**Loading and palletizing robot arm for small press shops and foundries**

**Who and why**
- Small shops lift parts from press to pallet by hand. They want a catalogue robot they can install themselves and move between machines.
- 300 a year.

**What it must do**
- Carry 8 kg and keep it level throughout.
- Reach 1,600 mm from its turning axis at bench height.
- At 1,200 mm from that axis, work from a pallet deck 150 mm above the floor up to 1,300 mm.
- Turn 280° on its stand, and turn the part 180°.
- Main joints: 200°/s. Placing: ±0.3 mm.
- Come with a tool for our launch customers' casting: a head 40 × 26 mm, 26 to 34 mm thick, on a 14 mm neck.

**Safety**
- Neither arm nor part may drop if power or air fails.
- If control fails, each main joint must be stopped at the end of its travel, at full speed and load, without breaking a casting.

**Size and moving**
- At most 300 kg with stand and tool.
- Stand's floor space 650 × 650 mm; parked height under 1,800 mm.
- Carried by truck forks of 120 × 45 mm, 480 mm between centres.

**Must fit**
- Tools to ISO 9409-1-50-4-M6; M16 floor anchors.
- 230 V three-phase, 3 kW, through our separate control cabinet; air at 6 bar.

**Surroundings**
- Indoors, with grit and oil mist, two shifts a day. Lubrication on site.

**Cost**
- Build cost below €12,000 without the cabinet.

**Our means**
- A general machine builder's shop for cutting, welding, machining and assembly, with outside suppliers for moulding, forging, casting, extrusion, gears, heat treatment, coating, electronics and catalogue parts.

---

**Four motions are enough**

The part stays level, so the arm needs to turn, reach, lift and rotate the part. A six-axis arm adds two servos and two reducers for tilts nobody asked for, and works against the cost aim. A sliding column needs 1,150 mm of stroke plus its carriage, with guides and bellows standing in grit. Its carriage also carries 8 × 9.81 × 1.6 = 126 N m from the payload alone. I choose a jointed arm, whose joints are easier to seal.

The links are 720 and 780 mm. The shoulder stands 170 mm ahead of the waist axis and the tool axis 175 mm beyond the wrist. With the lower arm 20° and the forearm 4.5° above level, reach is 170 + 677 + 778 + 175 = 1,800 mm, with the flange 937 mm above the floor. Leaning the lower arm back and shutting the elbow to 16.5° parks the robot about 1,520 mm high.

**Keeping the part level without a motor**

A fifth servo at the wrist could hold the level, but it costs another drive and brake. Two rods and a rocker do it by geometry. They form two parallelograms, with short sides of 350 mm at the turret and 250 mm at the wrist.

The price is a lever that shrinks. The payload at 2.5 g is 200 N, and at 175 + 138 mm from the wrist pivot it gives 63 N m. With the forearm 30° up, the front rod's lever is 250 × sin 14° = 60 mm, so the payload alone puts about 1.0 kN into the rod. I therefore end the swing at 30°. Each rod eye has two 6003 bearings with a rubber seal on both sides, since open ones would let the grit in; the rocker and wrist turn on pairs of taper roller bearings.

**Where the elbow motor sits**

A motor on the turret would need a crank and a third rod with its own bearings. I put the motor at the elbow. Its 6.45 kg costs the shoulder 6.45 × 9.81 × 0.677 = 43 N m of a rated 580, and saves that linkage.

**Torque, axis by axis**

- **Shoulder:** a 1.8 kW servo gives 6 N m × 121 × 0.8 = 580 N m, within the cycloidal reducer's 600. The rods carry the moment of the wrist's overhang, so the payload takes 8 × 9.81 × 1.455 = 114 N m; with the arm's weight I estimate 550. That margin is thin.
- **Elbow:** the reducer's 245 N m sets the limit, against an estimated 176.
- **Waist:** rated 400 N m, peak 1,200, through 93 to 1.
- **Flange:** a strain wave set gives 25 N m. The payload 138 mm off axis has 0.15 kg m², which allows about 160 rad/s² before the tool's and the motor's own inertia are counted. A crossed roller bearing takes the tilt.

**Cables through the waist**

A motor on the waist axis would force the harness outside, where 280° at 150 mm radius means 730 mm of moving loop. I use a hollow reducer and stand the motor 120 mm to the side, driving through a 30- and a 90-tooth gear. The 26 mm bundle passes bushes of 30 mm bore. Its twist of ±160° is spread over 0.9 m.

The gears have 0.2 mm of play at 90 mm radius. Divided by the reducer's 31, that is 0.13 mm at 1.8 m. So the teeth can be hobbed last in heat-treated steel, without tooth grinding.

**Castings for 300 a year**

Die-casting tools would be spread over too few arms, and welded arms need fixtures for every boss. Sand castings give hollow limbs with bearing seats and pads in one piece. They ask for 1.5° of draft, 3 mm of machining stock and openings for the cores, hence the forearm's three slots.

The arms, wrist and rods are A356. At its slimmest the lower arm is 106 × 84 mm with 6 mm walls, about 52 cm³ of section modulus. The shoulder's 1,500 N m peak gives about 30 MPa there in bending. A backward crash governs: its whole 9 kN m would give 170 MPa, about heat-treated A356's yield, so the share that reaches this section must be worked out. Turret, rod anchor and rocker are ductile iron because they take the stops' blows; the base is cast iron, with thick cheeks for the waist's stop block. The pedestal is welded plate and square tube, brackets are laser cut, and round pieces are turned.

**Stopping a runaway**

Polyurethane buffers stand just past the ends of travel. At the waist a soft 30 mm steel pin bends before the turret breaks; pin and buffer should take 850 J against the arm's 740. The shoulder's buffers take 720 J each against 660 forward and 370 backward. These are estimates still to be tested, and leave out a drive that keeps pushing. That adds 1,500 × 25 / 125 = 300 J at the forward buffer and, as pin and buffer give 37 mm, 1,200 × 37 / 143 = 310 J at the waist: too much for both. Larger stops, or limit switches that cut the drives without the controller, are needed before release.

The forearm's swing ends on a bending pin and a buffer, but the elbow's own travel has only a 14 mm long ring on a 16 mm pin. It bears the drive's peak, 610 N m / 0.104 m = 5.9 kN, but not a runaway at full speed. Before release, buffers that stop the loaded forearm at full speed without breaking a casting must replace the ring at both ends of the elbow's travel, and be tested. Their stroke, their seats on both castings and the travel that they leave the elbow have to be worked out. The model still has the ring and lacks these buffers.

A backward shoulder crash presses its buffer with about 42 kN at 215 mm, which tips the stand with 9 kN m. If only the two farthest anchors held, each would carry 9,000 / 0.545 / 2 = 8.3 kN.

**Holding a headed casting**

The bought gripper has an air cylinder and a closing spring. Its fingers have nests with 6 mm rims. Open, the rims stand 38 mm apart and pass a 34 mm head. Closed on a 26 mm head they stand 17 mm apart, clear of the neck, and hook 4.5 mm under each side. Weight is carried by shape, and the spring keeps the nests shut with 80 N a jaw. At full reach and waist speed that isn't enough: with the gripper turned outward, the part is 1.94 m from the waist axis and pulls with 8 × 3.84² × 1.94 = 229 N against 160. A check valve keeps the air in unless a hose bursts, so a stronger spring or a jaw lock must be added.

The hoses hang free. A rotary union would allow endless turning, which the brief doesn't need. With them fitted, the tool turns from −40° to +180°.

**Moving it**

Four pockets with openings of 150 × 58 mm sit on two plates bolted to the turret, and come off after installation. Lifting 267 kg puts 1.3 kN on each side, 88 mm out from the turret. The plate bears 12 mm above its three M10 screws, so each screw sees about 3.2 kN.

**Assembly and service**

Waist gearing, turret and base are joined on the bench and set on the pedestal as one unit. Then come waist motor, rod anchor, shoulder drive, lower arm, forearm with its drive, rocker, wrist, rods, harness and tool. The wrist motor lifts out upward with its wave generator. Grease plugs serve every drive, and lip seals and O-rings close the chambers. The connector panel draws out 150 mm for changing the encoder cells. Matching 8 mm notches set each axis's zero.

**Check against the brief**

- Payload 8 kg: to be tested; the estimated static torque leaves only 5% at the shoulder, so it must be worked out again from weighed pieces.
- Level part: met by geometry; accuracy to be tested.
- Reach: met, 1,800 mm against 1,600.
- Pallet heights: met. At 1,200 mm the fingertips go from the floor to 1,500 mm.
- Stand's turn: met, 320°. Part's turn: met, 220° with hoses.
- Speed: met by gearing at 220, 222 and 273°/s; acceleration under load to be tested.
- Placing: to be tested, once the reducers' lost motion is added to the gears' 0.13 mm.
- Casting's head: met, 26 to 34 mm.
- Power or air loss: met for the arm by estimate. The brakes hold 10 × 121 = 1,210 N m at the shoulder and 810 N m at the elbow, against 550 and 176. The gripper's hold is missed on the spring alone, and to be tested with air.
- End stops: missed at the elbow, which relies on the controller's limits, and at the waist and forward shoulder if the drive keeps pushing; waist and shoulder to be tested.
- Mass: met by estimate. The budget is 242 kg; summing the pieces gives 267, against 300 allowed.
- Stand's floor space: met, 570 mm square, though the parked arm overhangs it in front and behind. Parked height: met, 1,520 mm.
- Forks: met, openings of 150 × 58 mm at 476 mm centres. Tool flange: met, four M6 on 50 mm. Floor anchors: met, eight 18 mm holes.
- Air at 6 bar: met. Supply of 3 kW: to be tested, since the motors' ratings add up to 5.2 kW and must not all peak together; the controller has to cap their draw.
- Grit, oil mist and two shifts: to be tested. Lubrication on site: met at the four drives; the rod eyes' bearings come greased and sealed, and the rocker's and wrist's are greased at assembly behind seals and still need grease plugs.
- Cost: not costed; every piece must be priced against the €12,000. Four drives, levelling rods, sand castings and unground gears serve it.

One more trade-off: the forearm's swing ties shoulder and elbow together, so neither has its whole range in every pose.

design.py (build123d, millimetres) builds the pieces and their assembly, and ends with product, the parts list, where each made piece names the folder of its shop programs. Its other words: bodies: what moves as one, the first standing still; joins: how the copies of a body hold; joints: a tree, each at 0 in the pose drawn; stops: copies that meet at the end of a range; loops: pins that close a linkage; couples: gears, screws, belts and cables; cables: drawn only; order: each copy with the way it comes from, and how far; show: about six seconds of the product at work; stands: false if it is held, hung or bolted down; mounted: what a wall, door or bench holds; yearly: how many are made in a year; spec: the ratings, loads, sizes and flows of such a product; drives: what moves each axis; tools: tool points with their payload; unit: two parts of one bought reducer or screw. Part 1 of 5:

FILE: design.py
"""Four-axis palletizing robot for 8 kg, folded on its pedestal, with fork pockets and an air gripper."""

import math
from collections import namedtuple
from functools import cache

from build123d import *


# Axes. The arm points along +y. A link's own X runs along it, and its Z is the robot's x.
BASE_Z, TURRET_Z = 270, 530  # base face and turret's underside above the floor
SHOULDER_Y, SHOULDER_H = 170, 220  # from the waist axis and the turret's underside
ARM_L, ARM_ANGLE = 720, 134  # angles rise from the forward level
FOREARM_L, FOREARM_ANGLE = 780, -29.5
REAR_CRANK, REAR_ANGLE = 350, 156  # short side of the rear parallelogram
FRONT_CRANK, FRONT_ANGLE = 250, 44  # short side of the front parallelogram
FLANGE_Y, FLANGE_DROP = 175, 120  # axis 4 from the wrist pivot
SHOULDER_RANGE, ELBOW_RANGE, FOREARM_SWING, OVERRUN = (-114, 1), (0, 148), (-85, 30), 1  # the swing is from the level; a stop is met so far past a range
MARK_W, MARK_DEPTH, MARK_L = 8, 5, 16  # zero marks: one key fits the notches on both sides of a joint when the arm is upright and the forearm level
DRAFT, STOCK = 1.5, 3  # of the sand castings
EDGE_BREAK = 0.4  # the cut edges of castings and plates that a hand meets are chamfered by so much before painting
SLIP, SNUG, TIGHT = 0.02, 0.01, 0.04  # off a pilot, off a ground journal, and off the seat of a pressed ring

# Pedestal
FLOOR_W, FLOOR_T, FLOOR_R = 570, 20, 50
ANCHOR_HOLE, ANCHOR_FAR, ANCHOR_NEAR = 18, 260, 193  # for M16 floor anchors
COLUMN_W, COLUMN_WALL, COLUMN_R = 230, 8, 10
COLUMN_HOLE_X, COLUMN_HOLE_Z = (-68, -13), 132
FOOT_W, FOOT_R, FOOT_T, FOOT_PITCH = 340, 16, 20, 280  # top plate and the base's foot
TOP_T, TOP_SHEET, TOP_VENT = 19.5, 20, 150

# Base
BASE_H, BASE_D_LOW, BASE_D_HIGH, BASE_WALL = 210, 232, 222, 8
BASE_DECK, BASE_THROAT = 24, 84
GUSSET_ANGLES, GUSSET_T, GUSSET_REACH, GUSSET_H = (-25, 25, 65, 115, 155, 205), 11, 182, 150
BOX_W, BOX_H, BOX_BACK, BOX_STOCK = 208, 190, 210, 5.5
BOX_FLOOR, BOX_ROOF, HATCH_W, HATCH_H, HATCH_RIM = 10, 20, 166, 144, 16
WEB_X, WEB_Y, WEB_Z, GRIP_AT, BASE_EARTH_AT = (-66, 30), -118, 106, (-38, 134), (6, 134)  # the web in the box that holds the harness and the earth screw
DRAIN_ANGLE, DRAIN_D, DRAIN_DROP, DRAIN_RING, TELL_TALE = 0, 6, 9.5, 10, 5  # the waist's grease outlet, and the leak holes under the level motors
PANEL_W, PANEL_H, PANEL_T, PANEL_Z = 200, 184, 4, 96
GASKET_T, GASKET_SQUEEZE = 1.5, 0.3
Socket = namedtuple("Socket", "at length pitch cut_out columns rows")  # DIN EN 175301-801 bulkhead housings, 43 wide, screws 32 apart
POWER_SOCKET, SIGNAL_SOCKET = Socket((-63, 14), 113, 103, 86, 4, 8), Socket((0, 14), 93, 83, 65, 6, 7)
SOCKET_W, SOCKET_PITCH, SOCKET_CUT, SOCKET_FOOT, SOCKET_TAIL = 43, 32, 35, 4, 14
AIR_INLET_AT, TOOL_SOCKET_AT, PANEL_PORT = (57, -6), (57, -38), 16.2
EARTH_AT = (28, -58)
BOARD_AT, BOARD_W, BOARD_H, BOARD_T, BOARD_PITCH, BOARD_GAP = (53, 39), 56, 60, 1.6, (48, 52), 16
BOARD_R, BOARD_PLUG, CELL_Y, CELL_PEGS = 4, (11, 24), (9.2, -12), 17
# The turret's stop pin is the weak link: it stands free in a wide mouth, bears the drive's peak, and in a crash bends at 23 kN through up to 22 degrees,
# which with the buffer takes 850 J; the stretched arm brings 740 J at full speed. A bent pin is drawn out downward and renewed
STOP_R, STOP_PIN_D, STOP_PIN_L, STOP_PIN_DEPTH, STOP_MOUTH, STOP_BOSS = 143, 30, 46, 88, (66, 42), (88, 104)
STOP_GROOVE, STOP_GROOVE_Z, STOP_SET_SCREW, STOP_CORE = (26, 8), 76, (8, 25), (STOP_MOUTH[0] - 2 * STOCK, STOP_PIN_D - 2 * STOCK)
STOP_Y, STOP_BLOCK, STOP_POST, STOP_POST_H, STOP_BUFFER_AT = -134, (80, 36, 20), 22, 62, (-1, 42)
STOP_CHEEK, STOP_CHEEK_Y = 26, (-145, -84)

# Turret
DISC_D, DISC_H = 244, 70
LUG_SPAN, LUG_W, LUG_H = 300, 176, 27  # the fork brackets' seats
GEAR_MODULE, PINION_TEETH, WHEEL_TEETH, BACKLASH, WAIST_MOTOR_ANGLE = 2, 30, 90, 0.1, 170
WAIST_MOTOR_Z, MOTOR_PAD, MOTOR_PAD_T, MOTOR_BOSS = 124, 114, 16, 86
GEAR_ROOM_D, GEAR_ROOM_H, WHEEL_Z, WHEEL_T, PINION_T = 196, 60, 36, 12, 16
CENTRE_BEARING_Z, SEAL_RING_D, PINION_MOUTH, END_WASHER_T = 51, 68, 26, 7
SHOULDER_MOTOR_X, SHOULDER_SEAT_X, HOUSING_X, HOUSING_D, HOUSING_NECK = -85, 30, (-40, 64), 224, 184
RIB_X = (22, 46)
RIB_OUTLINE = [(-88, 60), (-88, 146, 15), (-140, 180, 8), (-128, 200, 8), (62, 318, 40), (120, 300), (120, 60)]
RIB_WINDOW = [(-44, 74, 6), (46, 74, 6), (14, 150, 14), (-14, 146, 14)]
NECK_X, NECK_OUTLINE = (-12, 44), [(52, 60), (70, 200), (232, 140, 20), (150, 62, 30), (150, -3), (100, -3), (100, 60)]
BRACKET_AT, BRACKET_END = (72, -70, 78), (99, -16)
TUBE_D, TUBE_BORE, TUBE_L, TUBE_FLANGE, TUBE_BUSH = 40, 34, 130, (74, 5), (30, 16, 42, 2)  # bush: bore, length and flange
RIB_HOLDER_Z, BOSS_PLUGS = 178, [(225, 65), (203, 47)]  # plugs: angle and height on the motor's boss
FORK_PLATE, FORK_PLATE_T, FORK_NOTCH = (210, 90), 8, (110, 60)
POCKET, POCKET_WALL, POCKET_L, POCKET_Y, POCKET_Z = (160, 68), 5, 45, 80, -31
FORK_TIE = (45, 5, 2 * POCKET_Y - POCKET_L)

# Rod anchor, about the shoulder axis
ANCHOR_X, ANCHOR_BOSS_D, ANCHOR_BOSS_X = (46, 66), 56, 36
ANCHOR_OUTLINE = [(-343, 135), (-304, -40, 10), (-232, -70, 14), (-128, 20, 14), (-128, 104, 14), (-215, 100, 40), (-300, 158)]
ANCHOR_RIB_X, ANCHOR_RIB = 38, [(-334, 122), (-303, -19, 5), (-220, 33, 5), (-303, 128)]
ANCHOR_POST = [(56, 28, -1.1, 72), (126, 26, 0.7, 22)]  # the rear buffer's seat, at its foot and its top: x, half width, face and back

# Lower arm: (x, half height, z0, z1, corner radius)
ARM_ROWS = [(0, 76, 84, 158, 24), (180, 60, 87, 172, 22), (360, 53, 88, 172, 22), (540, 57, 83, 173, 22), (720, 80, 58, 175, 16)]
ARM_WALL, ARM_BULKHEAD, ARM_CORE_HOLE, ARM_CORE_X = 6, (594, 604), 44, 150
HUB_D, HUB_Z, HUB_POCKET, HUB_FLOOR = 184, (70, 164), 134, 122
HEAD_D, HEAD_Z, SCOOP = 170, (53, 98), (618, 700)
HEAD_LUG_R, HEAD_LUG_ANGLE, HEAD_LUG_D, HEAD_LUG_Z, HEAD_WEB = 105, 27, 36, 85, 30
ELBOW_PIN_DEPTH, ELBOW_PIN_HEAD = 23, (22, 3)
# Each of the shoulder's buffers takes 720 J at half its height and 58 kN, which the ductile iron behind it and the arm bear without yielding.
# At full speed the arm brings 660 J to the forward one and 370 J to the rear one
TOOTH_ANGLE, TOOTH_Z, TOOTH = 202, (75, 126), [(80, 0), (151, 0, 3), (151, 38, 16), (46, 77)]  # along its striking face and behind it; it meets the forward buffer
REAR_STOP_X, REAR_PAD_Y, REAR_PAD_W, REAR_PAD_Z, REAR_PAD_T = 215, 62, 58, (72, 126), 15  # the pad on the arm's back that meets the rear buffer, and the walls under it and round the core's window
HOLDER_PAD_X, HOLDER_PAD_Z = (110, 340, 565), 177

# Forearm: (x, y0, y1, half width)
FOREARM_ROWS = [(0, -74, 74, 37), (190, -47, 51, 40), (380, -40, 47, 37), (570, -35, 42, 34), (760, -28, 28, 29)]
FOREARM_WALL = 6
FOREARM_SLOTS, FOREARM_SLOT = (180, 352, 524), (105, 28)
BARREL_D, BARREL_Z, ELBOW_MOTOR_X, ELBOW_SEAT_X = 176, (-41, 51), -80, 22
EAR_ANGLE, EAR_R, EAR_Z = 128, 101, -29
BARREL_LUG, BARREL_LUG_Z = [(80, 0), (112, 0, 2), (112, 14, 6), (74, 36)], (24, 0)  # along its striking face and behind it; where the shut and the open end's lug begin
SCALLOP_D, SCALLOP_DEEP, SCALLOP_L = 12, 2, 8
TIP_D, TIP_W = 74, 64
TIP_LAND, TIP_CAGE_ROOM = 31, (41, 3.5)  # the land centres the spacer until the shaft is in
# Upward the swing ends on a pin in the forearm's right side, which meets the front rod's eye at the rocker, 244 from the elbow, so that the wrist bears none of that blow.
# The pin bears the drive's peak. In a crash it bends at 4.8 kN, which puts 9 kN at most into the rear rod and takes the forearm's 185 J in 11 of the 13 degrees that are left; it is then renewed
SWING_PIN_DEPTH, SWING_PIN_HEAD, SWING_BOSS_D, SWING_BOSS_Z = 50, (26, 3), 40, 46
# Downward a fin meets a buffer in the wrist while the front rod still has a lever of 190: the drive's peak puts 4 kN into the rod, and the same 185 J put 9
TIP_FIN, TIP_FIN_W = [(30, 0), (83, 0, 2), (83, 24, 12), (4, 35)], 54
VALVE_AT, VALVE_Z, CLIP_X, CLIP_Y = (330, 26), -42, (450, 590), 49

# Rocker, about the elbow axis
ROCKER_Z, ROCKER_EYE_Z, ROCKER_EYE_D = (139, 159), (137, 161), 50
ROCKER_HUB_D, ROCKER_HUB_Z = 96, (101, 165)
ROCKER_OUTLINE = [(-320, 163), (-90, 164, 600), (178, 196), (186, 153), (82, 114, 70), (44, 0), (-42, 0), (-52, 84, 60), (-322, 122)]
ROCKER_WINDOW = [(-88, 139, 7), (-16, 56, 12), (20, 56, 12), (60, 151, 7)]
ROCKER_RECESS, ROCKER_RECESS_DEEP = [(-285, 154, 6), (-112, 154, 8), (-80, 99, 8), (-285, 127, 6)], 4
ROCKER_SHAFT_FLANGE, ROCKER_CUP_Z, ROCKER_SLEEVE_L, CAGE_ROOM = (62, 10), 115, 14, 52  # the bearings stand back to back
ROCKER_CAP_D, ROCKER_CAP_T, ROCKER_CAP_GAP = 86, 10, 0.3  # the cap stands off the hub, so that it clamps the cups
ARCH_AT, ARCH_W, ARCH_H, ARCH_REACH, BRACKET_T = (8, 160), 56, 45, 46, 3

# Rods
ROD_X, ROD_H, ROD_W, ROD_CHANNEL, ROD_WEB = 118, 39, 28, 21, 10
EYE_D, EYE_W, ROD_CRANK, ROD_KNEE, ROD_BOSS = 60, 32, 40, 70, (44, 30)
PIN_D, PIN_HEAD, PIN_DEPTH, PIN_GRIP, SPACER_L, EYE_SHOULDER, EYE_GAP = 17, (22, 4), 14, 24, 9, 6, 3
SPACER_FOOT, DRAW_WASHER = (28, 7), (8.4, 21, 4)  # they spread the draw screw's pull on the casting
ROD_CAP_D, ROD_CAP_T = 56, 3

# Wrist, about its pivot
DRUM_D, DRUM_H, CUP_D, WRIST_MOTOR_Z = 128, 110, 112, -32
DRUM_SEAMS, DRUM_SEAM = (-101, -92), 1.5
CHEEK_X, CHEEK_WEB_X, CHEEK_D = (36, 62), (44, 59), 76
CHEEK_OUTLINE = [(-8, 34), (70, 22, 100), (175, -2), (175, -70), (74, -94, 30), (10, -74, 14), (-12, -32)]
TOWER_X, TOWER_BOSS_D = (50, 76), 52
TOWER_OUTLINE = [(20, 0), (120, 92, 200), (160, 184), (202, 178), (214, -10, 20), (190, -60), (120, -40)]
TOWER_WINDOW = [(92, 18, 7), (140, 74, 100), (174, 140, 7), (182, 4, 7)]
SPLINE_Z, CROSSED_Z, FLANGE_D, FLANGE_RIM = -58, -98, 63, 8
MOTOR_RING, WAVE_PASSAGE, WRIST_PLUG_Z = (56, 12.5), 52, -72  # the motor lifts out with its ring and wave generator
WRIST_STOP_R, WRIST_STOP_ANGLE, BRIDGE = 62, -20, [(39, 0, 3), (86, 0, 3), (86, 20, 6), (39, 20, 6)]  # the buffer stands on a bridge between the cheeks
CHEEK_CLIP_AT = (70, -12)
HOSE_EAR, HOSE_EAR_T, DRUM_CLIP_AT = [(56, -50), (104, -38, 5), (104, -24, 5), (56, -24)], 12, (97, -31)  # from axis 4: it holds the hoses off the drum
WRIST_BEARING_X, WRIST_SHAFT_FLANGE, WRIST_CAP = 7.75, (58, 5), (62, 13)
BUSH_COLLAR_BORE, BUSH_COLLAR_T = 20.5, 3  # the shaft nut's face, 26 across, bears on this collar in the bush's outer end
RELIEF_DEEP, RELIEF_W, RELIEF_RAMP = 0.3, 2.5, 1  # the grinding wheel runs out here, at the bottom of the bush's bore

# Tool
TOOL_PLATE_X, TOOL_PLATE_W, TOOL_PLATE_T, GRIPPER_X, TOOL_CLIP_X = (-108, 168), 76, 10, 138, 132
GRIPPER, JAW, JAW_X, JAW_TRAVEL, RACK_L = (58, 40, 78), (10, 20, 26), 7, (-3, 8), 26
SENSOR_SLOT, SENSOR_SLOT_PITCH = (4, 3, 56), 30
FINGER_L, FINGER_W, FINGER_T, FINGER_THIN, FINGER_ROOT, FINGER_GAP = 88, 36, 16, 8, 44, 2
# The two nests close round a head of 40 by 26, 26 to 34 thick, on a neck of 14, and their rims hook under it
NEST, NEST_AT, NEST_RIM, NEST_START = (42, 28, 3), 61, 6, 30
PAD, PAD_T = (40, 26, 3), 1.5  # the rubber in each nest

# Bought units
Motor = namedtuple("Motor", "frame length cap cap_d flange spigot spigot_h circle screw shaft shaft_l key end_screw bearing plugs foot cap_screws")
LARGE_MOTOR = Motor(110, 220, 50, 84, 12, 95, 5, 130, 8, 19, 55, (6, 32, 3.5, 2.8), 6, (20, 47, 14), ((23, 23), (17, 21)), 14, 4)  # key: width, length, depth in shaft and hub
SMALL_MOTOR = LARGE_MOTOR._replace(length=180)
WRIST_MOTOR = Motor(60, 128, 36, 54, 8, 50, 3, 70, 5, 14, 30, (5, 16, 3, 2.3), 5, (15, 32, 9), ((15, 14), (12, 12)), 0, 0)  # plugs: thread and body, for power and encoder
MOTOR_SEAL_DEPTH, MOTOR_COLLAR, INPUT_HUB = 40, 9, 35
MOTOR_SHIELD, MOTOR_SEAM, CAP_RIB = 24, 1, (10, 34)  # the rear end shield, and the ribs that hold the cap's screws
# Cycloidal reducers: z = 0 is the flange's seat, and +z points to the output. Their hole patterns are those of their class
Reducer = namedtuple("Reducer", "od pilot circle screw pilot_h flange collar out carrier out_circle out_screw out_count bore bearing pins pin_circle pin_d throw crank_d module sun planet")
WAIST_REDUCER = Reducer(222, 190, 206, 8, 12, 22, 44, 55, 156, 120, 10, 8, 44, 10, 42, 164, 6, 1.4, 32, 1.5, 42, 30)
SHOULDER_REDUCER = Reducer(190, 160, 175, 8, 14, 24, 38, 46, 128, 104, 10, 9, 26, 10, 40, 136, 6, 1.3, 30, 1.25, 15, 45)
ELBOW_REDUCER = Reducer(145, 124, 135, 6, 12, 18, 30, 38, 98, 80, 8, 9, 22, 8, 40, 104, 5, 1, 22, 1, 18, 36)
CASE_SCREWS, PLANET_T, SEAL_LIP = 12, 9, 1.2  # the output seal's lip is stretched by so much
CENTRE_FLOAT = 0.5  # the centre gear's upper bearing is free to slide by so much
# The pilot centres a case or carrier, and a diamond pin only clocks it: its two lands stand across the radius, so its hole may lie 0.14 nearer the axis or further out
CLOCK_DOWEL, DIAMOND_PRESS, DIAMOND_PLAY, DIAMOND_LAND, DIAMOND_W = (6, 16), 0.01, 0.05, 1, 4  # half of its length is the shank, ground to m6
Taper = namedtuple("Taper", "bore od width cup_width roller lean apex reach")
ROCKER_BEARING, WRIST_BEARING = Taper(30, 55, 17, 13, 5.9, 14.06, -76.84, 87.45), Taper(25, 47, 15, 11.5, 5.2, 14, -65.17, 74.43)  # 32006, 32005
ROD_BEARING, CENTRE_BEARING, CROSSED_BEARING = (17, 35, 10), (50, 65, 7), (35, 95, 15)  # 6003, 6810, RU66
ROLLER_CIRCLE, CENTRE_BALL, ROD_BALL = 66, 4, 5
INPUT_SEAL, TUBE_SEAL, WRIST_SEAL, WAVE_SEAL, FLANGE_SEAL = (35, 52, 7), (40, 52, 7), (30, 47, 7), (22, 35, 7), (70, 95, 10)
SPLINE_D, SPLINE_W, CUP_DEPTH, CUP_BOSS, WAVE_PITCH, WAVE_RATIO = 70, 7.5, 21.3, 4.3, 50.8, 50  # strain wave set, size 20
ROCKER_NUT, WRIST_NUT, PANEL_NUT = (30, 44, 10.7), (20, 32, 9), (16, 22, 3)  # thread, outside, height
CORD, GROOVE_DEEP, GROOVE_W = 2, 1.6, 2.7  # O-rings
WAIST_BUFFER, ARM_BUFFER, WRIST_BUFFER = (40, 20, 8, 10), (50, 50, 10, 12), (40, 40, 8, 10)  # diameter, height, and the stud's thread and length
STOP_RING, SWING_SLEEVE = (16, 32, 14), (18, 32, 84)  # bore, outside, length; each lies between a boss and its pin's head
HUB_WASHER, HEAD_WASHER = (10.5, 18, 1.6), (8.4, 15, 1.6)  # ISO 7092
SCREW_SEAL, WAVE_SCREW_SEAL, SHIM_T = (6.7, 11, 1), (5.7, 9, 1), 0.15
RISER_D, CONDUIT_D, LOOM_D, HOLDER_FLOOR, SLEEVE_D = 34.5, 26, 21, 7, 30  # corrugated conduits with bores of 29, 21 and 17
HOSE_D, HOSE_DIP, TOOL_SWING = 6, 20, (-40, 180)  # the twin hose leaves the drum's clip so far below the level, and lets this tool turn so far
P_CLIP_D, P_CLIP_W, P_CLIP_T, P_CLIP_SCREW, P_CLIP_END, P_CLIP_LEGS = 13, 12, 1.4, 14.5, 6, 3
TRUNKS, GRIP_D, GRIP_H = [(13, -6.5, -1.5), (10, 7.5, -2), (6, 2, 9)], 33, 14  # power, signals and air: diameter, and place in the bundle, which is 26 across
VALVE, VALVE_OUTLET, VALVE_EXHAUST, G_EIGHTH = (60, 27, 18), 9.5, 16, 9.728
FITTING_H, CHECK_VALVE_H, HOSE_BEND = 16, 28, 26
PLAIN_HOLE = {3: 3.4, 4: 4.5, 5: 5.5, 6: 6.6, 8: 9, 10: 11}
PITCH = {3: 0.5, 4: 0.7, 5: 0.8, 6: 1, 8: 1.25, 10: 1.5, 12: 1.75, 16: 2}
CAP_HEAD = {3: 5.5, 4: 7, 5: 8.5, 6: 10, 8: 13, 10: 16, 12: 18, 16: 24}  # ISO 4762
BUTTON_HEAD = {4: 7.6, 5: 9.5, 6: 10.5, 8: 14}  # ISO 7380
UPRIGHT = (Align.CENTER, Align.CENTER, Align.MIN)


def polar(radius, angle, about=(0, 0)):
    return about[0] + radius * math.cos(math.radians(angle)), about[1] + radius * math.sin(math.radians(angle))


def circle(d, count, first=0):
    return [polar(d / 2, first + 360 * k / count) for k in range(count)]


def corners(w, h, about=(0, 0)):
    return [(about[0] + i * w / 2, about[1] + j * h / 2) for i, j in ((1, 1), (-1, 1), (-1, -1), (1, -1))]


def face(x, y, z, out):
    """A plane on a face whose normal is out: "+Z", "-X", ... or a vector."""
    normal = Vector([(1 if out[0] == "+" else -1) * (out[1] == a) for a in "XYZ"]) if isinstance(out, str) else Vector(out)
    along = Vector(0, 0, 1) if abs(normal.X * normal.Y) > 1e-6 else Vector(0, 1, 0) if abs(normal.X) > 0.9 else Vector(1, 0, 0)
    return Plane((x, y, z), along, normal)


def stop_faces(angle, radius, travel):
    """For a stop ring at this angle and radius: the two radial faces that meet it past the ends of their travel, each with the side that its metal lies on."""
    half = math.degrees(math.asin(STOP_RING[1] / 2 / radius))
    return [(angle - end + side * (OVERRUN + half), side) for end, side in zip(travel, (1, -1))]


def crank_spots(r):
    return circle(r.module * (r.sun + r.planet), 3)


SHOULDER = (SHOULDER_Y, TURRET_Z + SHOULDER_H)
ELBOW = polar(ARM_L, ARM_ANGLE, SHOULDER)
WRIST = polar(FOREARM_L, FOREARM_ANGLE, ELBOW)
REAR_PIN, FRONT_PIN = polar(REAR_CRANK, REAR_ANGLE), polar(FRONT_CRANK, FRONT_ANGLE)
PINION_AT = polar(GEAR_MODULE * (PINION_TEETH + WHEEL_TEETH) / 2, WAIST_MOTOR_ANGLE)
HOST_X = ROD_X - EYE_W / 2 - EYE_GAP  # the anchor's and the wrist's boss end here
HEAD_LUG, WRIST_STOP = polar(HEAD_LUG_R, HEAD_LUG_ANGLE, (ARM_L, 0)), polar(WRIST_BUFFER[1], WRIST_STOP_ANGLE - 90)
SWING_STOP = polar(FRONT_CRANK, FRONT_ANGLE - FOREARM_SWING[1] - OVERRUN, (0, -(EYE_D + SWING_SLEEVE[1]) / 2))
BARREL_STOPS, FIN_ANGLE = stop_faces(HEAD_LUG_ANGLE + ARM_ANGLE - FOREARM_ANGLE, HEAD_LUG_R, ELBOW_RANGE), WRIST_STOP_ANGLE - FOREARM_SWING[0] + OVERRUN
DRAIN_R = crank_spots(WAIST_REDUCER)[0][0]  # a crank's bore is the lowest place in the waist reducer


# Machined features. Each lies on a plane whose normal points out of the metal.
Pad = namedtuple("Pad", "face size rise", defaults=(2 * STOCK,))  # a faced circle d, or rectangle (w, h, r)
Seat = namedtuple("Seat", "face d depth lead", defaults=(0.5,))  # a bore, with its lead-in chamfer
Holes = namedtuple("Holes", "face spots d depth kind sink pitch", defaults=("through", None, None))  # kind: through, ream, tap, blind, blind tap, blind ream
AT_CENTRE = [(0, 0)]


def motor_seat(plane, motor, depth, tap="blind tap"):
    """Spigot seat and screw holes of a square servo flange."""
    return Seat(plane, motor.spigot, depth), Holes(plane, circle(motor.circle, 4, 45), motor.screw, 2 * motor.screw, tap)


def pin_seat(plane, length):
    """Where a rod pin stands in a boss of that length, and its draw screw comes through."""
    return Seat(plane, PIN_D, PIN_DEPTH + 1), Holes(plane, AT_CENTRE, 9, length)


def clock_hole(plane, x):
    """For the dowel that clocks a reducer's case or carrier."""
    return Holes(plane, [(x, 0)], CLOCK_DOWEL[0], CLOCK_DOWEL[1] / 2, "blind ream")


def zero_mark(plane, radius, angle, length=MARK_L):
    """A radial notch in a face."""
    return Pad(Plane(plane.location * Rot(0, 0, angle) * Pos(radius, 0, -MARK_DEPTH)), (length, MARK_W, 3), MARK_DEPTH + 1)


def plug_hole(radius, angle, z, depth, about=(0, 0)):
    """For a grease plug in a round wall."""
    return Holes(face(*polar(radius, angle, about), z, (*polar(1, angle), 0)), AT_CENTRE, 10, depth, "tap", pitch=1)


TOP_FACE = face(0, 0, 0, "+Z")
FOOT_BOLTS, FOOT_DOWELS = corners(FOOT_PITCH, FOOT_PITCH), circle(FOOT_PITCH, 2)
TOP_TAPS, TOP_DOWELS = Holes(TOP_FACE, FOOT_BOLTS, 16, TOP_T, "tap"), Holes(TOP_FACE, FOOT_DOWELS, 10, 14, "blind ream")

CARRIER_Z = TURRET_Z - WAIST_REDUCER.out - BASE_Z
BASE_UNDER, BASE_TOP, BASE_BACK = face(0, 0, 0, "-Z"), face(0, 0, BASE_H, "+Z"), face(0, -BOX_BACK, PANEL_Z, "-Y")
STOP_FACE, STOP_SCREWS = face(0, STOP_Y, BOX_H + 1, "+Z"), [(-26, 0), (26, 0)]
CARRIER_SEAT, WEB_FACE = face(0, 0, CARRIER_Z, "+Z"), face(0, WEB_Y, 0, "-Y")
GRIP_SEAT, BASE_EARTH = Seat(face(GRIP_AT[0], WEB_Y, GRIP_AT[1], "-Y"), GRIP_D, GRIP_H + 0.5), Holes(WEB_FACE, [BASE_EARTH_AT], 4, GRIP_H, "tap", (36, 2))
PANEL_SCREWS = corners(184, 164) + [(-92, 0), (92, 0)]
BASE_BOLTS = Holes(face(0, 0, FOOT_T, "+Z"), FOOT_BOLTS, 18, FOOT_T, sink=(32, 2))
BASE_CARRIER = Holes(face(0, 0, BASE_H - BASE_DECK, "-Z"), circle(WAIST_REDUCER.out_circle, WAIST_REDUCER.out_count, 22.5), 11, BASE_DECK, sink=(18, 2))
CARRIER_DOWELS = [clock_hole(plane, -r.out_circle / 2) for plane, r in ((CARRIER_SEAT, WAIST_REDUCER), (face(0, 0, SHOULDER_SEAT_X + SHOULDER_REDUCER.out, "-Z"), SHOULDER_REDUCER),
                                                                        (face(ARM_L, 0, ELBOW_SEAT_X + ELBOW_REDUCER.out, "-Z"), ELBOW_REDUCER))]
BASE_UNDER_CUTS = [Pad(face(0, -25, 0, "-Z"), (FOOT_W + 20, FOOT_W + 70, 10)), Holes(BASE_UNDER, FOOT_DOWELS, 10, FOOT_T, "ream"), BASE_CARRIER]
BASE_TOP_CUTS = [Pad(face(0, -16, BASE_H, "+Z"), (BASE_D_HIGH + 8, BASE_D_HIGH + 42, 10)), Seat(BASE_TOP, WAIST_REDUCER.carrier, BASE_H - CARRIER_Z, 1),
                 Pad(STOP_FACE, (STOP_BLOCK[0] + 0.1, STOP_BLOCK[1] + 20, 10), BASE_H - BOX_H + STOCK), Holes(STOP_FACE, STOP_SCREWS, 12, BOX_ROOF + 1, "tap"), BASE_BOLTS,
                 CARRIER_DOWELS[0], Holes(CARRIER_SEAT, [polar(DRAIN_R, DRAIN_ANGLE)], DRAIN_D, DRAIN_DROP, "blind")]
BASE_BACK_CUTS = [Pad(BASE_BACK, (BOX_W + 16, BOX_H + 20, 10), 3 * STOCK), Holes(BASE_BACK, PANEL_SCREWS, 5, 9, "blind tap"), GRIP_SEAT, BASE_EARTH]
DRAIN_PLUG = plug_hole(BASE_D_HIGH / 2, DRAIN_ANGLE, CARRIER_Z - DRAIN_DROP, 12)
BASE_JIG = [Holes(DRAIN_PLUG.face, AT_CENTRE, 9, BASE_D_HIGH / 2 - DRAIN_R + DRAIN_D / 2, "blind"), DRAIN_PLUG]

TURRET_UNDER, CENTRE_FACE = face(0, 0, 0, "-Z"), face(0, 0, CENTRE_BEARING_Z, "-Z")
WAIST_MOTOR_FACE, BRACKET_FACE = face(*PINION_AT, WAIST_MOTOR_Z, "+Z"), face(*BRACKET_AT, "+Z").rotated((0, DRAFT, 0))  # the bracket's seat leans by the draft
SHOULDER_FACE, SHOULDER_SEAT = face(HOUSING_X[1], SHOULDER_Y, SHOULDER_H, "+X"), face(SHOULDER_SEAT_X, SHOULDER_Y, SHOULDER_H, "+X")
SHOULDER_MOTOR_FACE, RIB_FACE = face(SHOULDER_MOTOR_X, SHOULDER_Y, SHOULDER_H, "-X"), face(RIB_X[1], SHOULDER_Y, SHOULDER_H, "+X")
FORK_FACES, FORK_SCREWS = [face(s * LUG_SPAN / 2, 0, 12, o) for s, o in ((1, "+X"), (-1, "-X"))], [(-60, 0), (0, 0), (60, 0)]
ANCHOR_SCREWS, ANCHOR_DOWELS = [(-270, -30), (-225, -35), (-215, 15), (-160, 20)], [(-247, -8), (-150, 48)]
ANCHOR_DOWEL, ANCHOR_DOWEL_HOLE = (12, 24), (12, 13)
BRACKET_SCREWS = [(-11, 0), (11, 0)]
FRONT_STOP_ANGLE, FRONT_STOP_R, FRONT_STOP_X = ARM_ANGLE + SHOULDER_RANGE[0] - OVERRUN + TOOTH_ANGLE, 125, 96
FRONT_STOP_SEAT = polar(ARM_BUFFER[1], FRONT_STOP_ANGLE - 90, (SHOULDER_Y, SHOULDER_H))
FRONT_STOP_LUG = [([(92, -1.4, 4), (152, -1.4, 6), (152, 45, 12), (95, 45, 4)], 121), ([(78, 0), (104, 0), (104, 44), (34, 44)], 63)]  # the buffer's seat and its buttress
ANCHOR_LAND = Pad(Plane(RIB_FACE.location * Rot(0, 0, FRONT_STOP_ANGLE) * Pos(181, -149, 0)), (218, 104, 10))  # the anchor's seat on the rib, beside that lug
STOP_ROOM = Seat(face(0, STOP_R, 0, "-Z"), *STOP_MOUTH)
STOP_SOCKET = Seat(STOP_ROOM.face.offset(-STOP_ROOM.depth), STOP_PIN_D, STOP_PIN_DEPTH - STOP_ROOM.depth, 1)
STOP_LOCK = Holes(face(0, STOP_R + STOP_BOSS[0] / 2, STOP_GROOVE_Z, "+Y"), AT_CENTRE, STOP_SET_SCREW[0], (STOP_BOSS[0] - STOP_PIN_D) / 2 + 1, "tap")
CENTRE_SEAT = Seat(CENTRE_FACE, CENTRE_BEARING[1] + SNUG, CENTRE_BEARING[2] + CENTRE_FLOAT)
TUBE_SEAL_SEAT = Seat(CENTRE_FACE.offset(-CENTRE_SEAT.depth), TUBE_SEAL[1], 7.5)
WAIST_DOWEL, SHOULDER_DOWEL = clock_hole(TURRET_UNDER, WAIST_REDUCER.circle / 2), clock_hole(SHOULDER_SEAT, SHOULDER_REDUCER.circle / 2)
TURRET_UNDER_CUTS = [Pad(face(0, 32, 0, "-Z"), (LUG_SPAN + 40, DISC_D + 80, 10)), Seat(TURRET_UNDER, WAIST_REDUCER.pilot, 26, 1), CENTRE_SEAT, TUBE_SEAL_SEAT, Seat(CENTRE_FACE, TUBE_D + 6, 26, 0),
                     Holes(TURRET_UNDER, circle(WAIST_REDUCER.circle, CASE_SCREWS, 15), 8, 15, "blind tap"), STOP_ROOM, STOP_SOCKET,
                     WAIST_DOWEL, zero_mark(TURRET_UNDER, DISC_D / 2, 90)]
TURRET_TOP_CUTS = [Pad(WAIST_MOTOR_FACE, (MOTOR_PAD + 6, MOTOR_PAD + 6, 14)), *motor_seat(WAIST_MOTOR_FACE, LARGE_MOTOR, 10, "tap"), Seat(WAIST_MOTOR_FACE.offset(-10), SEAL_RING_D, 14)]
TURRET_RIGHT_CUTS = [Seat(SHOULDER_FACE, SHOULDER_REDUCER.od + 3, HOUSING_X[1] - SHOULDER_SEAT_X), Seat(SHOULDER_SEAT, SHOULDER_REDUCER.pilot, 16, 1),
                     Holes(SHOULDER_SEAT, circle(SHOULDER_REDUCER.circle, CASE_SCREWS, 15), 8, 14, "blind tap"),
                     ANCHOR_LAND, Pad(face(RIB_X[1], 26, 283, "+X"), (52, 74, 10)),
                     Holes(RIB_FACE, ANCHOR_SCREWS, 12, RIB_X[1] - RIB_X[0], "tap"), Holes(RIB_FACE, ANCHOR_DOWELS, *ANCHOR_DOWEL_HOLE, "blind ream"),
                     Pad(FORK_FACES[0].shift_origin((LUG_SPAN / 2, 0, 9)), (FORK_PLATE[0] + 24, 34, 10), 12), Holes(FORK_FACES[0], FORK_SCREWS, 10, 14, "blind tap"),
                     SHOULDER_DOWEL, zero_mark(SHOULDER_FACE, (SHOULDER_REDUCER.od + HOUSING_D) / 4, 0, 28)]
TURRET_LEFT_CUTS = [Pad(SHOULDER_MOTOR_FACE, (MOTOR_PAD + 6, MOTOR_PAD + 6, 14)), *motor_seat(SHOULDER_MOTOR_FACE, LARGE_MOTOR, 6),
                    Seat(SHOULDER_MOTOR_FACE.offset(-MOTOR_SEAL_DEPTH), INPUT_SEAL[1], 7.5), Seat(SHOULDER_MOTOR_FACE.offset(-MOTOR_SEAL_DEPTH), 44, 17, 0),
                    Pad(FORK_FACES[1].shift_origin((-LUG_SPAN / 2, 0, 9)), (FORK_PLATE[0] + 24, 34, 10), 20), Holes(FORK_FACES[1], FORK_SCREWS, 10, 14, "blind tap")]
WAIST_PLUGS = [plug_hole(MOTOR_BOSS / 2, angle, z, 9, PINION_AT) for angle, z in BOSS_PLUGS]
SHOULDER_PLUGS = [Holes(face(-20, *polar(HOUSING_NECK / 2, a, (SHOULDER_Y, SHOULDER_H)), (0, *polar(1, a))), AT_CENTRE, 10, 19, "tap", pitch=1) for a in (80, -20)]
FRONT_BUFFER = Holes(face(FRONT_STOP_X, *polar(FRONT_STOP_R, FRONT_STOP_ANGLE, FRONT_STOP_SEAT), (0, *polar(1, FRONT_STOP_ANGLE + 90))), AT_CENTRE, ARM_BUFFER[2], 14, "blind tap")
TURRET_BRACKET = Holes(BRACKET_FACE, BRACKET_SCREWS, 6, 11, "blind tap")
RIB_HOLDER = Holes(face(RIB_X[0], 0, RIB_HOLDER_Z, "-X"), AT_CENTRE, 6, 12, "blind tap")
TURRET_JIG = [*WAIST_PLUGS, *SHOULDER_PLUGS, FRONT_BUFFER, STOP_LOCK, TURRET_BRACKET, RIB_HOLDER, Holes(face(SHOULDER_MOTOR_X + 11, SHOULDER_Y, SHOULDER_H - MOTOR_PAD / 2, "-Z"), AT_CENTRE, TELL_TALE, 17)]

REAR_STOP_ANGLE, REAR_STOP_AT = ARM_ANGLE + SHOULDER_RANGE[1] + OVERRUN, (REAR_STOP_X, REAR_PAD_Y + ARM_BUFFER[1])  # along the lower arm and behind it, where the buffer stands
REAR_STOP = polar(REAR_STOP_AT[1], REAR_STOP_ANGLE + 90, polar(REAR_STOP_AT[0], REAR_STOP_ANGLE))
REAR_BUFFER = Holes(face(*REAR_STOP, sum(REAR_PAD_Z) / 2, (*polar(1, REAR_STOP_ANGLE - 90), 0)), AT_CENTRE, ARM_BUFFER[2], 14, "blind tap")
ANCHOR_INNER, ANCHOR_PIN = face(0, 0, ANCHOR_X[0], "-Z"), face(*REAR_PIN, HOST_X, "+Z")
ANCHOR_BOLTS = Holes(face(0, 0, ANCHOR_X[1], "+Z"), ANCHOR_SCREWS, 13.5, ANCHOR_X[1] - ANCHOR_X[0], sink=(20, 4))
ANCHOR_DRAW = Holes(face(*REAR_PIN, ANCHOR_BOSS_X, "-Z"), AT_CENTRE, 9, 41, sink=(DRAW_WASHER[1] + 1, HOST_X - PIN_GRIP - ANCHOR_BOSS_X))
ANCHOR_SEAT = Pad(face(-190, -4, ANCHOR_X[0], "-Z").rotated((0, 0, 32)), (250, 92, 10))  # it lies along the edge of the turret's rib
ANCHOR_INNER_CUTS = [ANCHOR_SEAT, Holes(ANCHOR_INNER, [(x, -y) for x, y in ANCHOR_DOWELS], *ANCHOR_DOWEL_HOLE, "blind ream"), ANCHOR_DRAW]
ANCHOR_OUTER_CUTS = [Pad(ANCHOR_PIN, ANCHOR_BOSS_D + 6), *pin_seat(ANCHOR_PIN, 26), ANCHOR_BOLTS]

HUB_FACE, HEAD_FACE, SCOOP_FACE = face(0, 0, HUB_Z[0], "-Z"), face(ARM_L, 0, HEAD_Z[0], "-Z"), face(ARM_L, 0, HEAD_Z[1], "+Z")
HUB_BOLTS = Holes(face(0, 0, HUB_FLOOR, "+Z"), circle(SHOULDER_REDUCER.out_circle, SHOULDER_REDUCER.out_count), 11, HUB_FLOOR - HUB_Z[0], sink=(19, 5))
HEAD_BOLTS = Holes(SCOOP_FACE, circle(ELBOW_REDUCER.out_circle, ELBOW_REDUCER.out_count), 9, HEAD_Z[1] - HEAD_Z[0], sink=(15.5, 10))
ROCKER_SHAFT_SCREWS = circle(48, 6, 30)
ELBOW_STOP_HOLE = Holes(face(*HEAD_LUG, HEAD_Z[0], "-Z"), AT_CENTRE, STOP_RING[0], ELBOW_PIN_DEPTH + 1, "blind ream")
ARM_HOLDERS = Holes(face(0, 0, HOLDER_PAD_Z, "+Z"), [(x, -24) for x in HOLDER_PAD_X], 6, 14, "tap")
ARM_INNER_CUTS = [Pad(HUB_FACE, HUB_D + 8, 3 * STOCK), Seat(HUB_FACE, SHOULDER_REDUCER.carrier, SHOULDER_SEAT_X + SHOULDER_REDUCER.out - HUB_Z[0], 1),
                  Pad(HEAD_FACE, 2 * HEAD_LUG_R + HEAD_LUG_D + 6, 3 * STOCK), Seat(HEAD_FACE, ELBOW_REDUCER.carrier, ELBOW_SEAT_X + ELBOW_REDUCER.out - HEAD_Z[0], 1), ELBOW_STOP_HOLE,
                  *CARRIER_DOWELS[1:], zero_mark(HUB_FACE, HUB_D / 2, 90), zero_mark(HEAD_FACE, HEAD_D / 2, -90)]
ARM_OUTER_CUTS = [Pad(face(0, 0, HUB_Z[1], "+Z"), HUB_D - 20), HUB_BOLTS, HEAD_BOLTS, Seat(SCOOP_FACE, *ROCKER_SHAFT_FLANGE),
                  Holes(SCOOP_FACE.offset(-ROCKER_SHAFT_FLANGE[1]), ROCKER_SHAFT_SCREWS, 5, 13, "blind tap"),
                  *[Pad(face(x, -8, HOLDER_PAD_Z, "+Z"), (32, 72, 10)) for x in HOLDER_PAD_X], ARM_HOLDERS]

BARREL_FACE, ELBOW_SEAT, ELBOW_MOTOR_FACE = face(0, 0, BARREL_Z[1], "+Z"), face(0, 0, ELBOW_SEAT_X, "+Z"), face(0, 0, ELBOW_MOTOR_X, "-Z")
TIP_FACES = face(FOREARM_L, 0, TIP_W / 2, "+Z"), face(FOREARM_L, 0, -TIP_W / 2, "-Z")
VALVE_HOLES = Holes(face(*VALVE_AT, VALVE_Z, "-Z"), [(-8, 0), (8, 0)], 3, 8, "blind tap")
EAR_HOLE = Holes(face(*polar(EAR_R, EAR_ANGLE), EAR_Z, "-Z"), AT_CENTRE, 6, 12, "blind tap")
CLIP_HOLES = Holes(face(0, CLIP_Y, 0, "+Y"), [(x, -16) for x in CLIP_X], 6, 18, "tap")
ELBOW_PLUGS, ELBOW_DOWEL = [plug_hole(BARREL_D / 2, angle, -14, 30) for angle in (75, 245)], clock_hole(ELBOW_SEAT, ELBOW_REDUCER.circle / 2)
SWING_SOCKET = Seat(face(*SWING_STOP, SWING_BOSS_Z, "+Z"), SWING_SLEEVE[0], SWING_PIN_DEPTH)
SWING_BOLT = Holes(face(*SWING_STOP, -40, "-Z"), AT_CENTRE, PLAIN_HOLE[6], 40, sink=(11, 8))
CUP_SEAT = TIP_W / 2 - WRIST_BEARING_X
TIP_CUTS = [[Pad(side, TIP_D + 6), Seat(side, WRIST_BEARING.od - TIGHT, CUP_SEAT), Seat(side, TIP_CAGE_ROOM[0], CUP_SEAT + TIP_CAGE_ROOM[1], 0)] for side in TIP_FACES]
FOREARM_RIGHT_CUTS = [Pad(BARREL_FACE, BARREL_D + 50), Seat(BARREL_FACE, ELBOW_REDUCER.od + 3, BARREL_Z[1] - ELBOW_SEAT_X), Seat(ELBOW_SEAT, ELBOW_REDUCER.pilot, 14, 1),
                      Holes(ELBOW_SEAT, circle(ELBOW_REDUCER.circle, CASE_SCREWS, 15), 6, 14, "blind tap"), ELBOW_DOWEL, zero_mark(BARREL_FACE, BARREL_D / 2, 180),
                      *TIP_CUTS[0], Seat(TIP_FACES[0], TIP_LAND, TIP_W - CUP_SEAT, 0), Pad(SWING_SOCKET.face, SWING_BOSS_D + 6), SWING_SOCKET]
FOREARM_LEFT_CUTS = [Pad(ELBOW_MOTOR_FACE, (MOTOR_PAD + 6, MOTOR_PAD + 6, 14)), *motor_seat(ELBOW_MOTOR_FACE, SMALL_MOTOR, 6),
                     Seat(ELBOW_MOTOR_FACE.offset(-MOTOR_SEAL_DEPTH), INPUT_SEAL[1], 7.5), Seat(ELBOW_MOTOR_FACE.offset(-MOTOR_SEAL_DEPTH), 44, 14, 0),
                     *TIP_CUTS[1], VALVE_HOLES, EAR_HOLE, SWING_BOLT]
FOREARM_JIG = [*ELBOW_PLUGS, CLIP_HOLES, Holes(face(0, -MOTOR_PAD / 2, ELBOW_MOTOR_X + 11, "-Y"), AT_CENTRE, TELL_TALE, 17)]

ROCKER_OUTER, ROCKER_INNER = face(0, 0, ROCKER_HUB_Z[1], "+Z"), face(0, 0, ROCKER_HUB_Z[0], "-Z")
ROCKER_CAP_SCREWS, ARCH_SCREWS = circle(72, 4, 45), [(-16, 0), (16, 0)]
ARCH_HOLES = Holes(face(*ARCH_AT, ROCKER_Z[1], "+Z"), ARCH_SCREWS, 6, 12, "blind tap")
ROCKER_OUTER_CUTS = [Pad(ROCKER_OUTER, ROCKER_HUB_D + 6), Seat(ROCKER_OUTER, ROCKER_BEARING.od, ROCKER_HUB_Z[1] - ROCKER_CUP_Z, 1), Seat(ROCKER_OUTER, CAGE_ROOM, 54, 0),
                     Seat(ROCKER_OUTER, 50, 66, 0), Holes(ROCKER_OUTER, ROCKER_CAP_SCREWS, 5, 12, "blind tap"),
                     *[Pad(face(*p, ROCKER_EYE_Z[1], "+Z"), ROCKER_EYE_D + 6) for p in (REAR_PIN, FRONT_PIN)], ARCH_HOLES]
ROCKER_INNER_CUTS = [Pad(ROCKER_INNER, ROCKER_HUB_D + 6), Seat(ROCKER_INNER, INPUT_SEAL[1], 7.5),
                     *[cut for p in (REAR_PIN, FRONT_PIN) for f in [face(*p, ROCKER_EYE_Z[0], "-Z")] for cut in (Pad(f, ROCKER_EYE_D + 6), *pin_seat(f, PIN_GRIP))]]

ROD_CAP_SCREWS = circle(46, 3)


def rod_cuts(length, side, capped):
    """One side of a rod: both eyes are faced, and the eye at x = capped is bored from here."""
    eyes = {x: face(x, 0, (1 if side == "+Z" else -1) * EYE_W / 2, side) for x in (0, length)}
    return [*[Pad(f, EYE_D + 6) for f in eyes.values()], Seat(eyes[capped], ROD_BEARING[1], EYE_W - EYE_SHOULDER), Seat(eyes[capped], 30, EYE_W + 0.5, 0),
            Holes(eyes[capped], ROD_CAP_SCREWS, 4, 9, "blind tap")]


REAR_ROD_CUTS = rod_cuts(ARM_L, "+Z", 0), rod_cuts(ARM_L, "-Z", ARM_L)
FRONT_ROD_CUTS = rod_cuts(FOREARM_L, "+Z", FOREARM_L), rod_cuts(FOREARM_L, "-Z", 0)

DRUM_UNDER, WRIST_MOTOR_FACE = face(0, FLANGE_Y, -DRUM_H, "-Z"), face(0, FLANGE_Y, WRIST_MOTOR_Z, "+Z")
CROSSED_SEAT, SPLINE_SEAT = face(0, FLANGE_Y, CROSSED_Z + CROSSED_BEARING[2], "-Z"), face(0, FLANGE_Y, SPLINE_Z + SPLINE_W, "-Z")
CHEEK_FACES, TOWER_PIN = (face(CHEEK_X[1], 0, 0, "+X"), face(-CHEEK_X[1], 0, 0, "-X")), face(HOST_X, *FRONT_PIN, "+X")
CROSSED_OUTER, CROSSED_INNER, SPLINE_SCREWS, CUP_SCREWS, CHEEK_SCREWS = circle(83, 8, 22.5), circle(45, 8, 22.5), circle(62, 12), circle(24, 8), circle(48, 4, 45)
TOWER_DRAW = Holes(face(TOWER_X[0], *FRONT_PIN, "-X"), AT_CENTRE, 9, 27, sink=(DRAW_WASHER[1] + 1, HOST_X - PIN_GRIP - TOWER_X[0]))
WRIST_STOP_HOLE = Holes(face(0, *polar(WRIST_STOP_R, WRIST_STOP_ANGLE, WRIST_STOP), (0, *polar(1, WRIST_STOP_ANGLE + 90))), AT_CENTRE, WRIST_BUFFER[2], BRIDGE[2][1], "tap")
CHEEK_CLIP = Holes(face(-CHEEK_WEB_X[1], *CHEEK_CLIP_AT, "-X"), AT_CENTRE, 6, CHEEK_WEB_X[1] - CHEEK_WEB_X[0], "tap")
DRUM_CLIP = Holes(face(-HOSE_EAR_T / 2, FLANGE_Y + DRUM_CLIP_AT[0], DRUM_CLIP_AT[1], "-X"), AT_CENTRE, 5, HOSE_EAR_T, "tap")
WRIST_PLUGS = [plug_hole(DRUM_D / 2, angle, WRIST_PLUG_Z, 30, (0, FLANGE_Y)) for angle in (45, 135)]

WRIST_UNDER_CUTS = [Pad(DRUM_UNDER, DRUM_D + 6), Seat(DRUM_UNDER, CROSSED_BEARING[1], DRUM_H + CROSSED_Z + CROSSED_BEARING[2], 1),
                    Seat(CROSSED_SEAT, SPLINE_D, SPLINE_Z + SPLINE_W - CROSSED_Z - CROSSED_BEARING[2], 1), Seat(SPLINE_SEAT, WAVE_PASSAGE, 8, 0),
                    Holes(CROSSED_SEAT, CROSSED_OUTER, 4, 11, "blind tap"), Holes(SPLINE_SEAT, SPLINE_SCREWS, 3, 6, "blind tap"), zero_mark(DRUM_UNDER, DRUM_D / 2, 90, 26)]
WRIST_TOP_CUTS = [Pad(WRIST_MOTOR_FACE, (68, 68, 10)), *motor_seat(WRIST_MOTOR_FACE, WRIST_MOTOR._replace(spigot=MOTOR_RING[0]), MOTOR_RING[1])]
WRIST_RIGHT_CUTS = [Pad(CHEEK_FACES[0], CHEEK_D + 4, TOWER_X[1] - CHEEK_X[1] + 1), Seat(CHEEK_FACES[0], WRIST_SEAL[0], 2 * CHEEK_X[1] + 1), Holes(CHEEK_FACES[0], CHEEK_SCREWS, 4, 10, "blind tap"),
                    Pad(TOWER_PIN, TOWER_BOSS_D + 6), *pin_seat(TOWER_PIN, 26)]
WRIST_LEFT_CUTS = [Pad(CHEEK_FACES[1], CHEEK_D + 4), Holes(CHEEK_FACES[1], CHEEK_SCREWS, 4, 10, "blind tap"), TOWER_DRAW, CHEEK_CLIP]
WRIST_JIG = [*WRIST_PLUGS, DRUM_CLIP, WRIST_STOP_HOLE]

TOOL_SCREWS, TOOL_DOWEL, TOOL_PILOT, TOOL_RECESS = circle(50, 4, 45), [(25, 0)], 31.5, 6  # ISO 9409-1-50-4-M6
FLANGE_FACE, FLANGE_HUB_H = face(0, 0, 0, "-Z"), FLANGE_DROP + SPLINE_Z - CUP_DEPTH - SHIM_T
FLANGE_BOLTS = Holes(FLANGE_FACE, CROSSED_INNER, 4.5, FLANGE_DROP + CROSSED_Z, sink=(7.5, 5))
FLANGE_FACE_CUTS = [FLANGE_BOLTS, Holes(FLANGE_FACE, TOOL_SCREWS, 6, 12, "blind tap"), Holes(FLANGE_FACE, TOOL_DOWEL, 6, 11, "blind ream"), zero_mark(FLANGE_FACE, FLANGE_D / 2, 90, 10)]
FLANGE_HUB_CUTS = [Holes(face(0, 0, FLANGE_HUB_H, "+Z"), CUP_SCREWS, 3, 10, "blind tap")]
GRIPPER_SCREWS = [(GRIPPER_X - 18, 0), (GRIPPER_X + 18, 0)]
TOOL_BOLTS, GRIPPER_BOLTS = Holes(face(0, 0, -TOOL_PLATE_T, "-Z"), TOOL_SCREWS, 6.6, TOOL_PLATE_T), Holes(TOP_FACE, GRIPPER_SCREWS, 6.6, TOOL_PLATE_T)
TOOL_PLATE_CUTS = [TOOL_BOLTS._replace(face=TOP_FACE), GRIPPER_BOLTS, Holes(TOP_FACE, TOOL_DOWEL, 6, 6, "blind ream"), Seat(TOP_FACE, TOOL_PILOT, 5)]
TOOL_CLIP = Holes(face(TOOL_CLIP_X, TOOL_PLATE_W / 2, -TOOL_PLATE_T / 2, "+Y"), AT_CENTRE, 5, 11, "blind tap")
FINGER_NEST = Pad(face(NEST_AT, 0, 0, "-Z"), NEST, NEST_RIM)
FINGER_BOLTS = Holes(face(0, 0, FINGER_T, "+Z"), [(6, 0), (17, 0)], 5.5, FINGER_T, sink=(9.5, 3.5))
STOP_BLOCK_BOLTS = Holes(face(0, 0, STOP_BLOCK[2], "+Z"), STOP_SCREWS, 13.5, STOP_BLOCK[2], sink=(20, 12))
STOP_MARK = zero_mark(face(0, 0, STOP_POST_H, "+Z"), 0, 90, STOP_BLOCK[1] + MARK_L)
STOP_SIDES = face(STOP_POST / 2, *STOP_BUFFER_AT, "+X"), face(-STOP_POST / 2, *STOP_BUFFER_AT, "-X")
STOP_BUFFERS = Holes(STOP_SIDES[0], AT_CENTRE, WAIST_BUFFER[2], STOP_POST, "tap")
WHEEL_SCREWS, TUBE_SCREWS = circle(70, 6), circle(60, 4, 45)
WHEEL_BOLTS, WHEEL_WINDOWS = Holes(face(0, 0, WHEEL_T, "+Z"), WHEEL_SCREWS, 5.5, WHEEL_T, sink=(9.5, 5.5)), Holes(face(0, 0, WHEEL_T, "+Z"), circle(128, 9), 25, WHEEL_T)
TUBE_BOLTS = Holes(face(0, 0, -TUBE_FLANGE[1], "-Z"), TUBE_SCREWS, 5.5, TUBE_FLANGE[1])
ROCKER_SHAFT_BOLTS = Holes(face(0, 0, ROCKER_SHAFT_FLANGE[1], "+Z"), ROCKER_SHAFT_SCREWS, 5.5, ROCKER_SHAFT_FLANGE[1], sink=(9.5, 5.5))
ROCKER_CAP_BOLTS = Holes(face(0, 0, ROCKER_CAP_T, "+Z"), ROCKER_CAP_SCREWS, 5.5, ROCKER_CAP_T, sink=(9.5, ROCKER_CAP_T - 4))
ROD_CAP_BOLTS = Holes(face(0, 0, ROD_CAP_T, "+Z"), ROD_CAP_SCREWS, 4.5, ROD_CAP_T)
WRIST_SHAFT_BOLTS = Holes(face(0, 0, -WRIST_SHAFT_FLANGE[1], "-Z"), CHEEK_SCREWS, 4.5, WRIST_SHAFT_FLANGE[1])
WRIST_CAP_BOLTS = Holes(face(0, 0, WRIST_CAP[1], "+Z"), CHEEK_SCREWS, 4.5, WRIST_CAP[1], sink=(7.5, 5))
CLAMP_RING_BOLTS = Holes(face(0, 0, 3, "+Z"), CUP_SCREWS, 3.4, 3)

PIN_STACK = SPACER_L + 2 * ROD_BEARING[2]
PIN_THREAD = Holes(face(0, 0, -PIN_DEPTH, "-Z"), AT_CENTRE, 8, 18, "blind tap")
SWING_PIN_THREAD = Holes(face(0, 0, -SWING_PIN_DEPTH, "-Z"), AT_CENTRE, 6, 14, "blind tap")
PIN_SPANNER = Holes(face(0, 0, PIN_STACK + PIN_HEAD[1], "+Z"), circle(12, 2), 4, 2.5, "blind")  # a pin spanner holds the pin against its screw
COLUMN_HOLES = Holes(face(0, -COLUMN_W / 2, COLUMN_HOLE_Z, "-Y"), [(x, 0) for x in COLUMN_HOLE_X], 8, COLUMN_WALL, "tap")
PANEL_FACE, SOCKETS = face(0, 0, PANEL_T, "+Z"), (POWER_SOCKET, SIGNAL_SOCKET)
SOCKET_TAPS = Holes(PANEL_FACE, [p for s in SOCKETS for p in corners(SOCKET_PITCH, s.pitch, s.at)], 4, PANEL_T, "tap")
STANDOFF_HOLES, STUD_HOLE = Holes(PANEL_FACE, corners(*BOARD_PITCH, BOARD_AT), 4.2, PANEL_T), Holes(PANEL_FACE, [EARTH_AT], 4, PANEL_T)

# Holes in bought units
TUBE_TAPS, WHEEL_TAPS = Holes(face(0, 0, WAIST_REDUCER.out, "+Z"), TUBE_SCREWS, 5, 10, "tap"), Holes(face(0, 0, WHEEL_Z, "+Z"), WHEEL_SCREWS, 5, 10, "tap")
SPLINE_BOLTS = Holes(face(0, 0, 0, "-Z"), SPLINE_SCREWS, 3.5, SPLINE_W)
CROSSED_BOLTS = Holes(face(0, 0, CROSSED_BEARING[2], "+Z"), CROSSED_OUTER, 4.5, CROSSED_BEARING[2], sink=(8, 4.4))
CROSSED_TAPS = Holes(CROSSED_BOLTS.face, CROSSED_INNER, 4, CROSSED_BEARING[2], "tap")
HOLDER_BOLT = Holes(face(0, 0, HOLDER_FLOOR + 1, "+Z"), AT_CENTRE, 6.6, HOLDER_FLOOR + 1, sink=(11.5, HOLDER_FLOOR - 2))
VALVE_BOLTS = Holes(face(0, -9, VALVE[2], "+Z"), VALVE_HOLES.spots, 3.3, VALVE[2])
GRIPPER_TAPS = Holes(TOP_FACE, [(x - GRIPPER_X, y) for x, y in GRIPPER_SCREWS], 6, 12, "tap")
GRIPPER_PORTS = Holes(face(-GRIPPER[0] / 2, 0, -42, "-X"), [(0, -11), (0, 11)], 5, 6, "tap")
JAW_TAPS = Holes(face(JAW[0], 0, -FINGER_GAP, "+X"), [(0, -x) for x, _ in FINGER_BOLTS.spots], 5, JAW[0], "tap")

# Flat pieces: corners (x, y) or (x, y, radius)
ANCHOR_HOLES = corners(2 * ANCHOR_FAR, 2 * ANCHOR_NEAR) + corners(2 * ANCHOR_NEAR, 2 * ANCHOR_FAR)
FORK_TOP, FORK_BOTTOM = 12, 12 - FORK_PLATE[1]
FORK_OUTLINE = [(s * x, *rest) for s in (1, -1) for x, *rest in [(FORK_NOTCH[0] / 2, FORK_BOTTOM + FORK_NOTCH[1], 6), (FORK_NOTCH[0] / 2, FORK_BOTTOM, 2),
                                                                 (FORK_PLATE[0] / 2, FORK_BOTTOM, 2), (FORK_PLATE[0] / 2, FORK_TOP, 4)][::s]]
BRACKET_OUTLINE = [(-20, -13, 4), (40, -13, 20), (BRACKET_END[0] - 10, BRACKET_END[1] - 18, 10), (BRACKET_END[0] + 20, BRACKET_END[1] - 18, 8), (BRACKET_END[0] + 20, 13, 8), (-20, 13, 4)]
ARCH_FOOT, ARCH_HOLDER = 12, 26  # from the screws to the lower edge, and from the upright to the holder


# Turned pieces: (diameter, z) or (diameter, z, chamfer), from the axis or bore out along the first end and back along the other
def ring_groove(d, z, play=SLIP):
    """An O-ring's groove in a pilot, with its middle at z."""
    return [(d - play, z - GROOVE_W / 2), (d - 2 * GROOVE_DEEP, z - GROOVE_W / 2), (d - 2 * GROOVE_DEEP, z + GROOVE_W / 2), (d - play, z + GROOVE_W / 2)]


def centre_hole(z):
    return [(3.5, z), (0, z - 3)]


def ring(bore, od, length, edge=0.3):
    return [(bore, 0, edge), (od, 0, edge), (od, length, edge), (bore, length, edge)]


O_RINGS = {"Tube": WAIST_REDUCER.bore - 4, "Seal ring": SEAL_RING_D - 4, "Rocker": ROCKER_BEARING.od - 4, "Waist": WAIST_REDUCER.pilot - 4, "Shoulder": SHOULDER_REDUCER.pilot - 4,
           "Elbow": ELBOW_REDUCER.pilot - 4, "Hub": SHOULDER_REDUCER.bore + 8, "Head": ELBOW_REDUCER.bore + 8, "Washer": PINION_MOUTH - 4, "Flange": CROSSED_BEARING[0] - 4,
           "Motor ring": MOTOR_RING[0] - 4, "Drain": DRAIN_RING}
TUBE_RING_Z, SEAL_RING_Z, CAP_RING_Z, FLANGE_RING_Z, MOTOR_RING_Z, CAP_SPIGOT = 4.5, -11, -3.2, 29, -8, 6
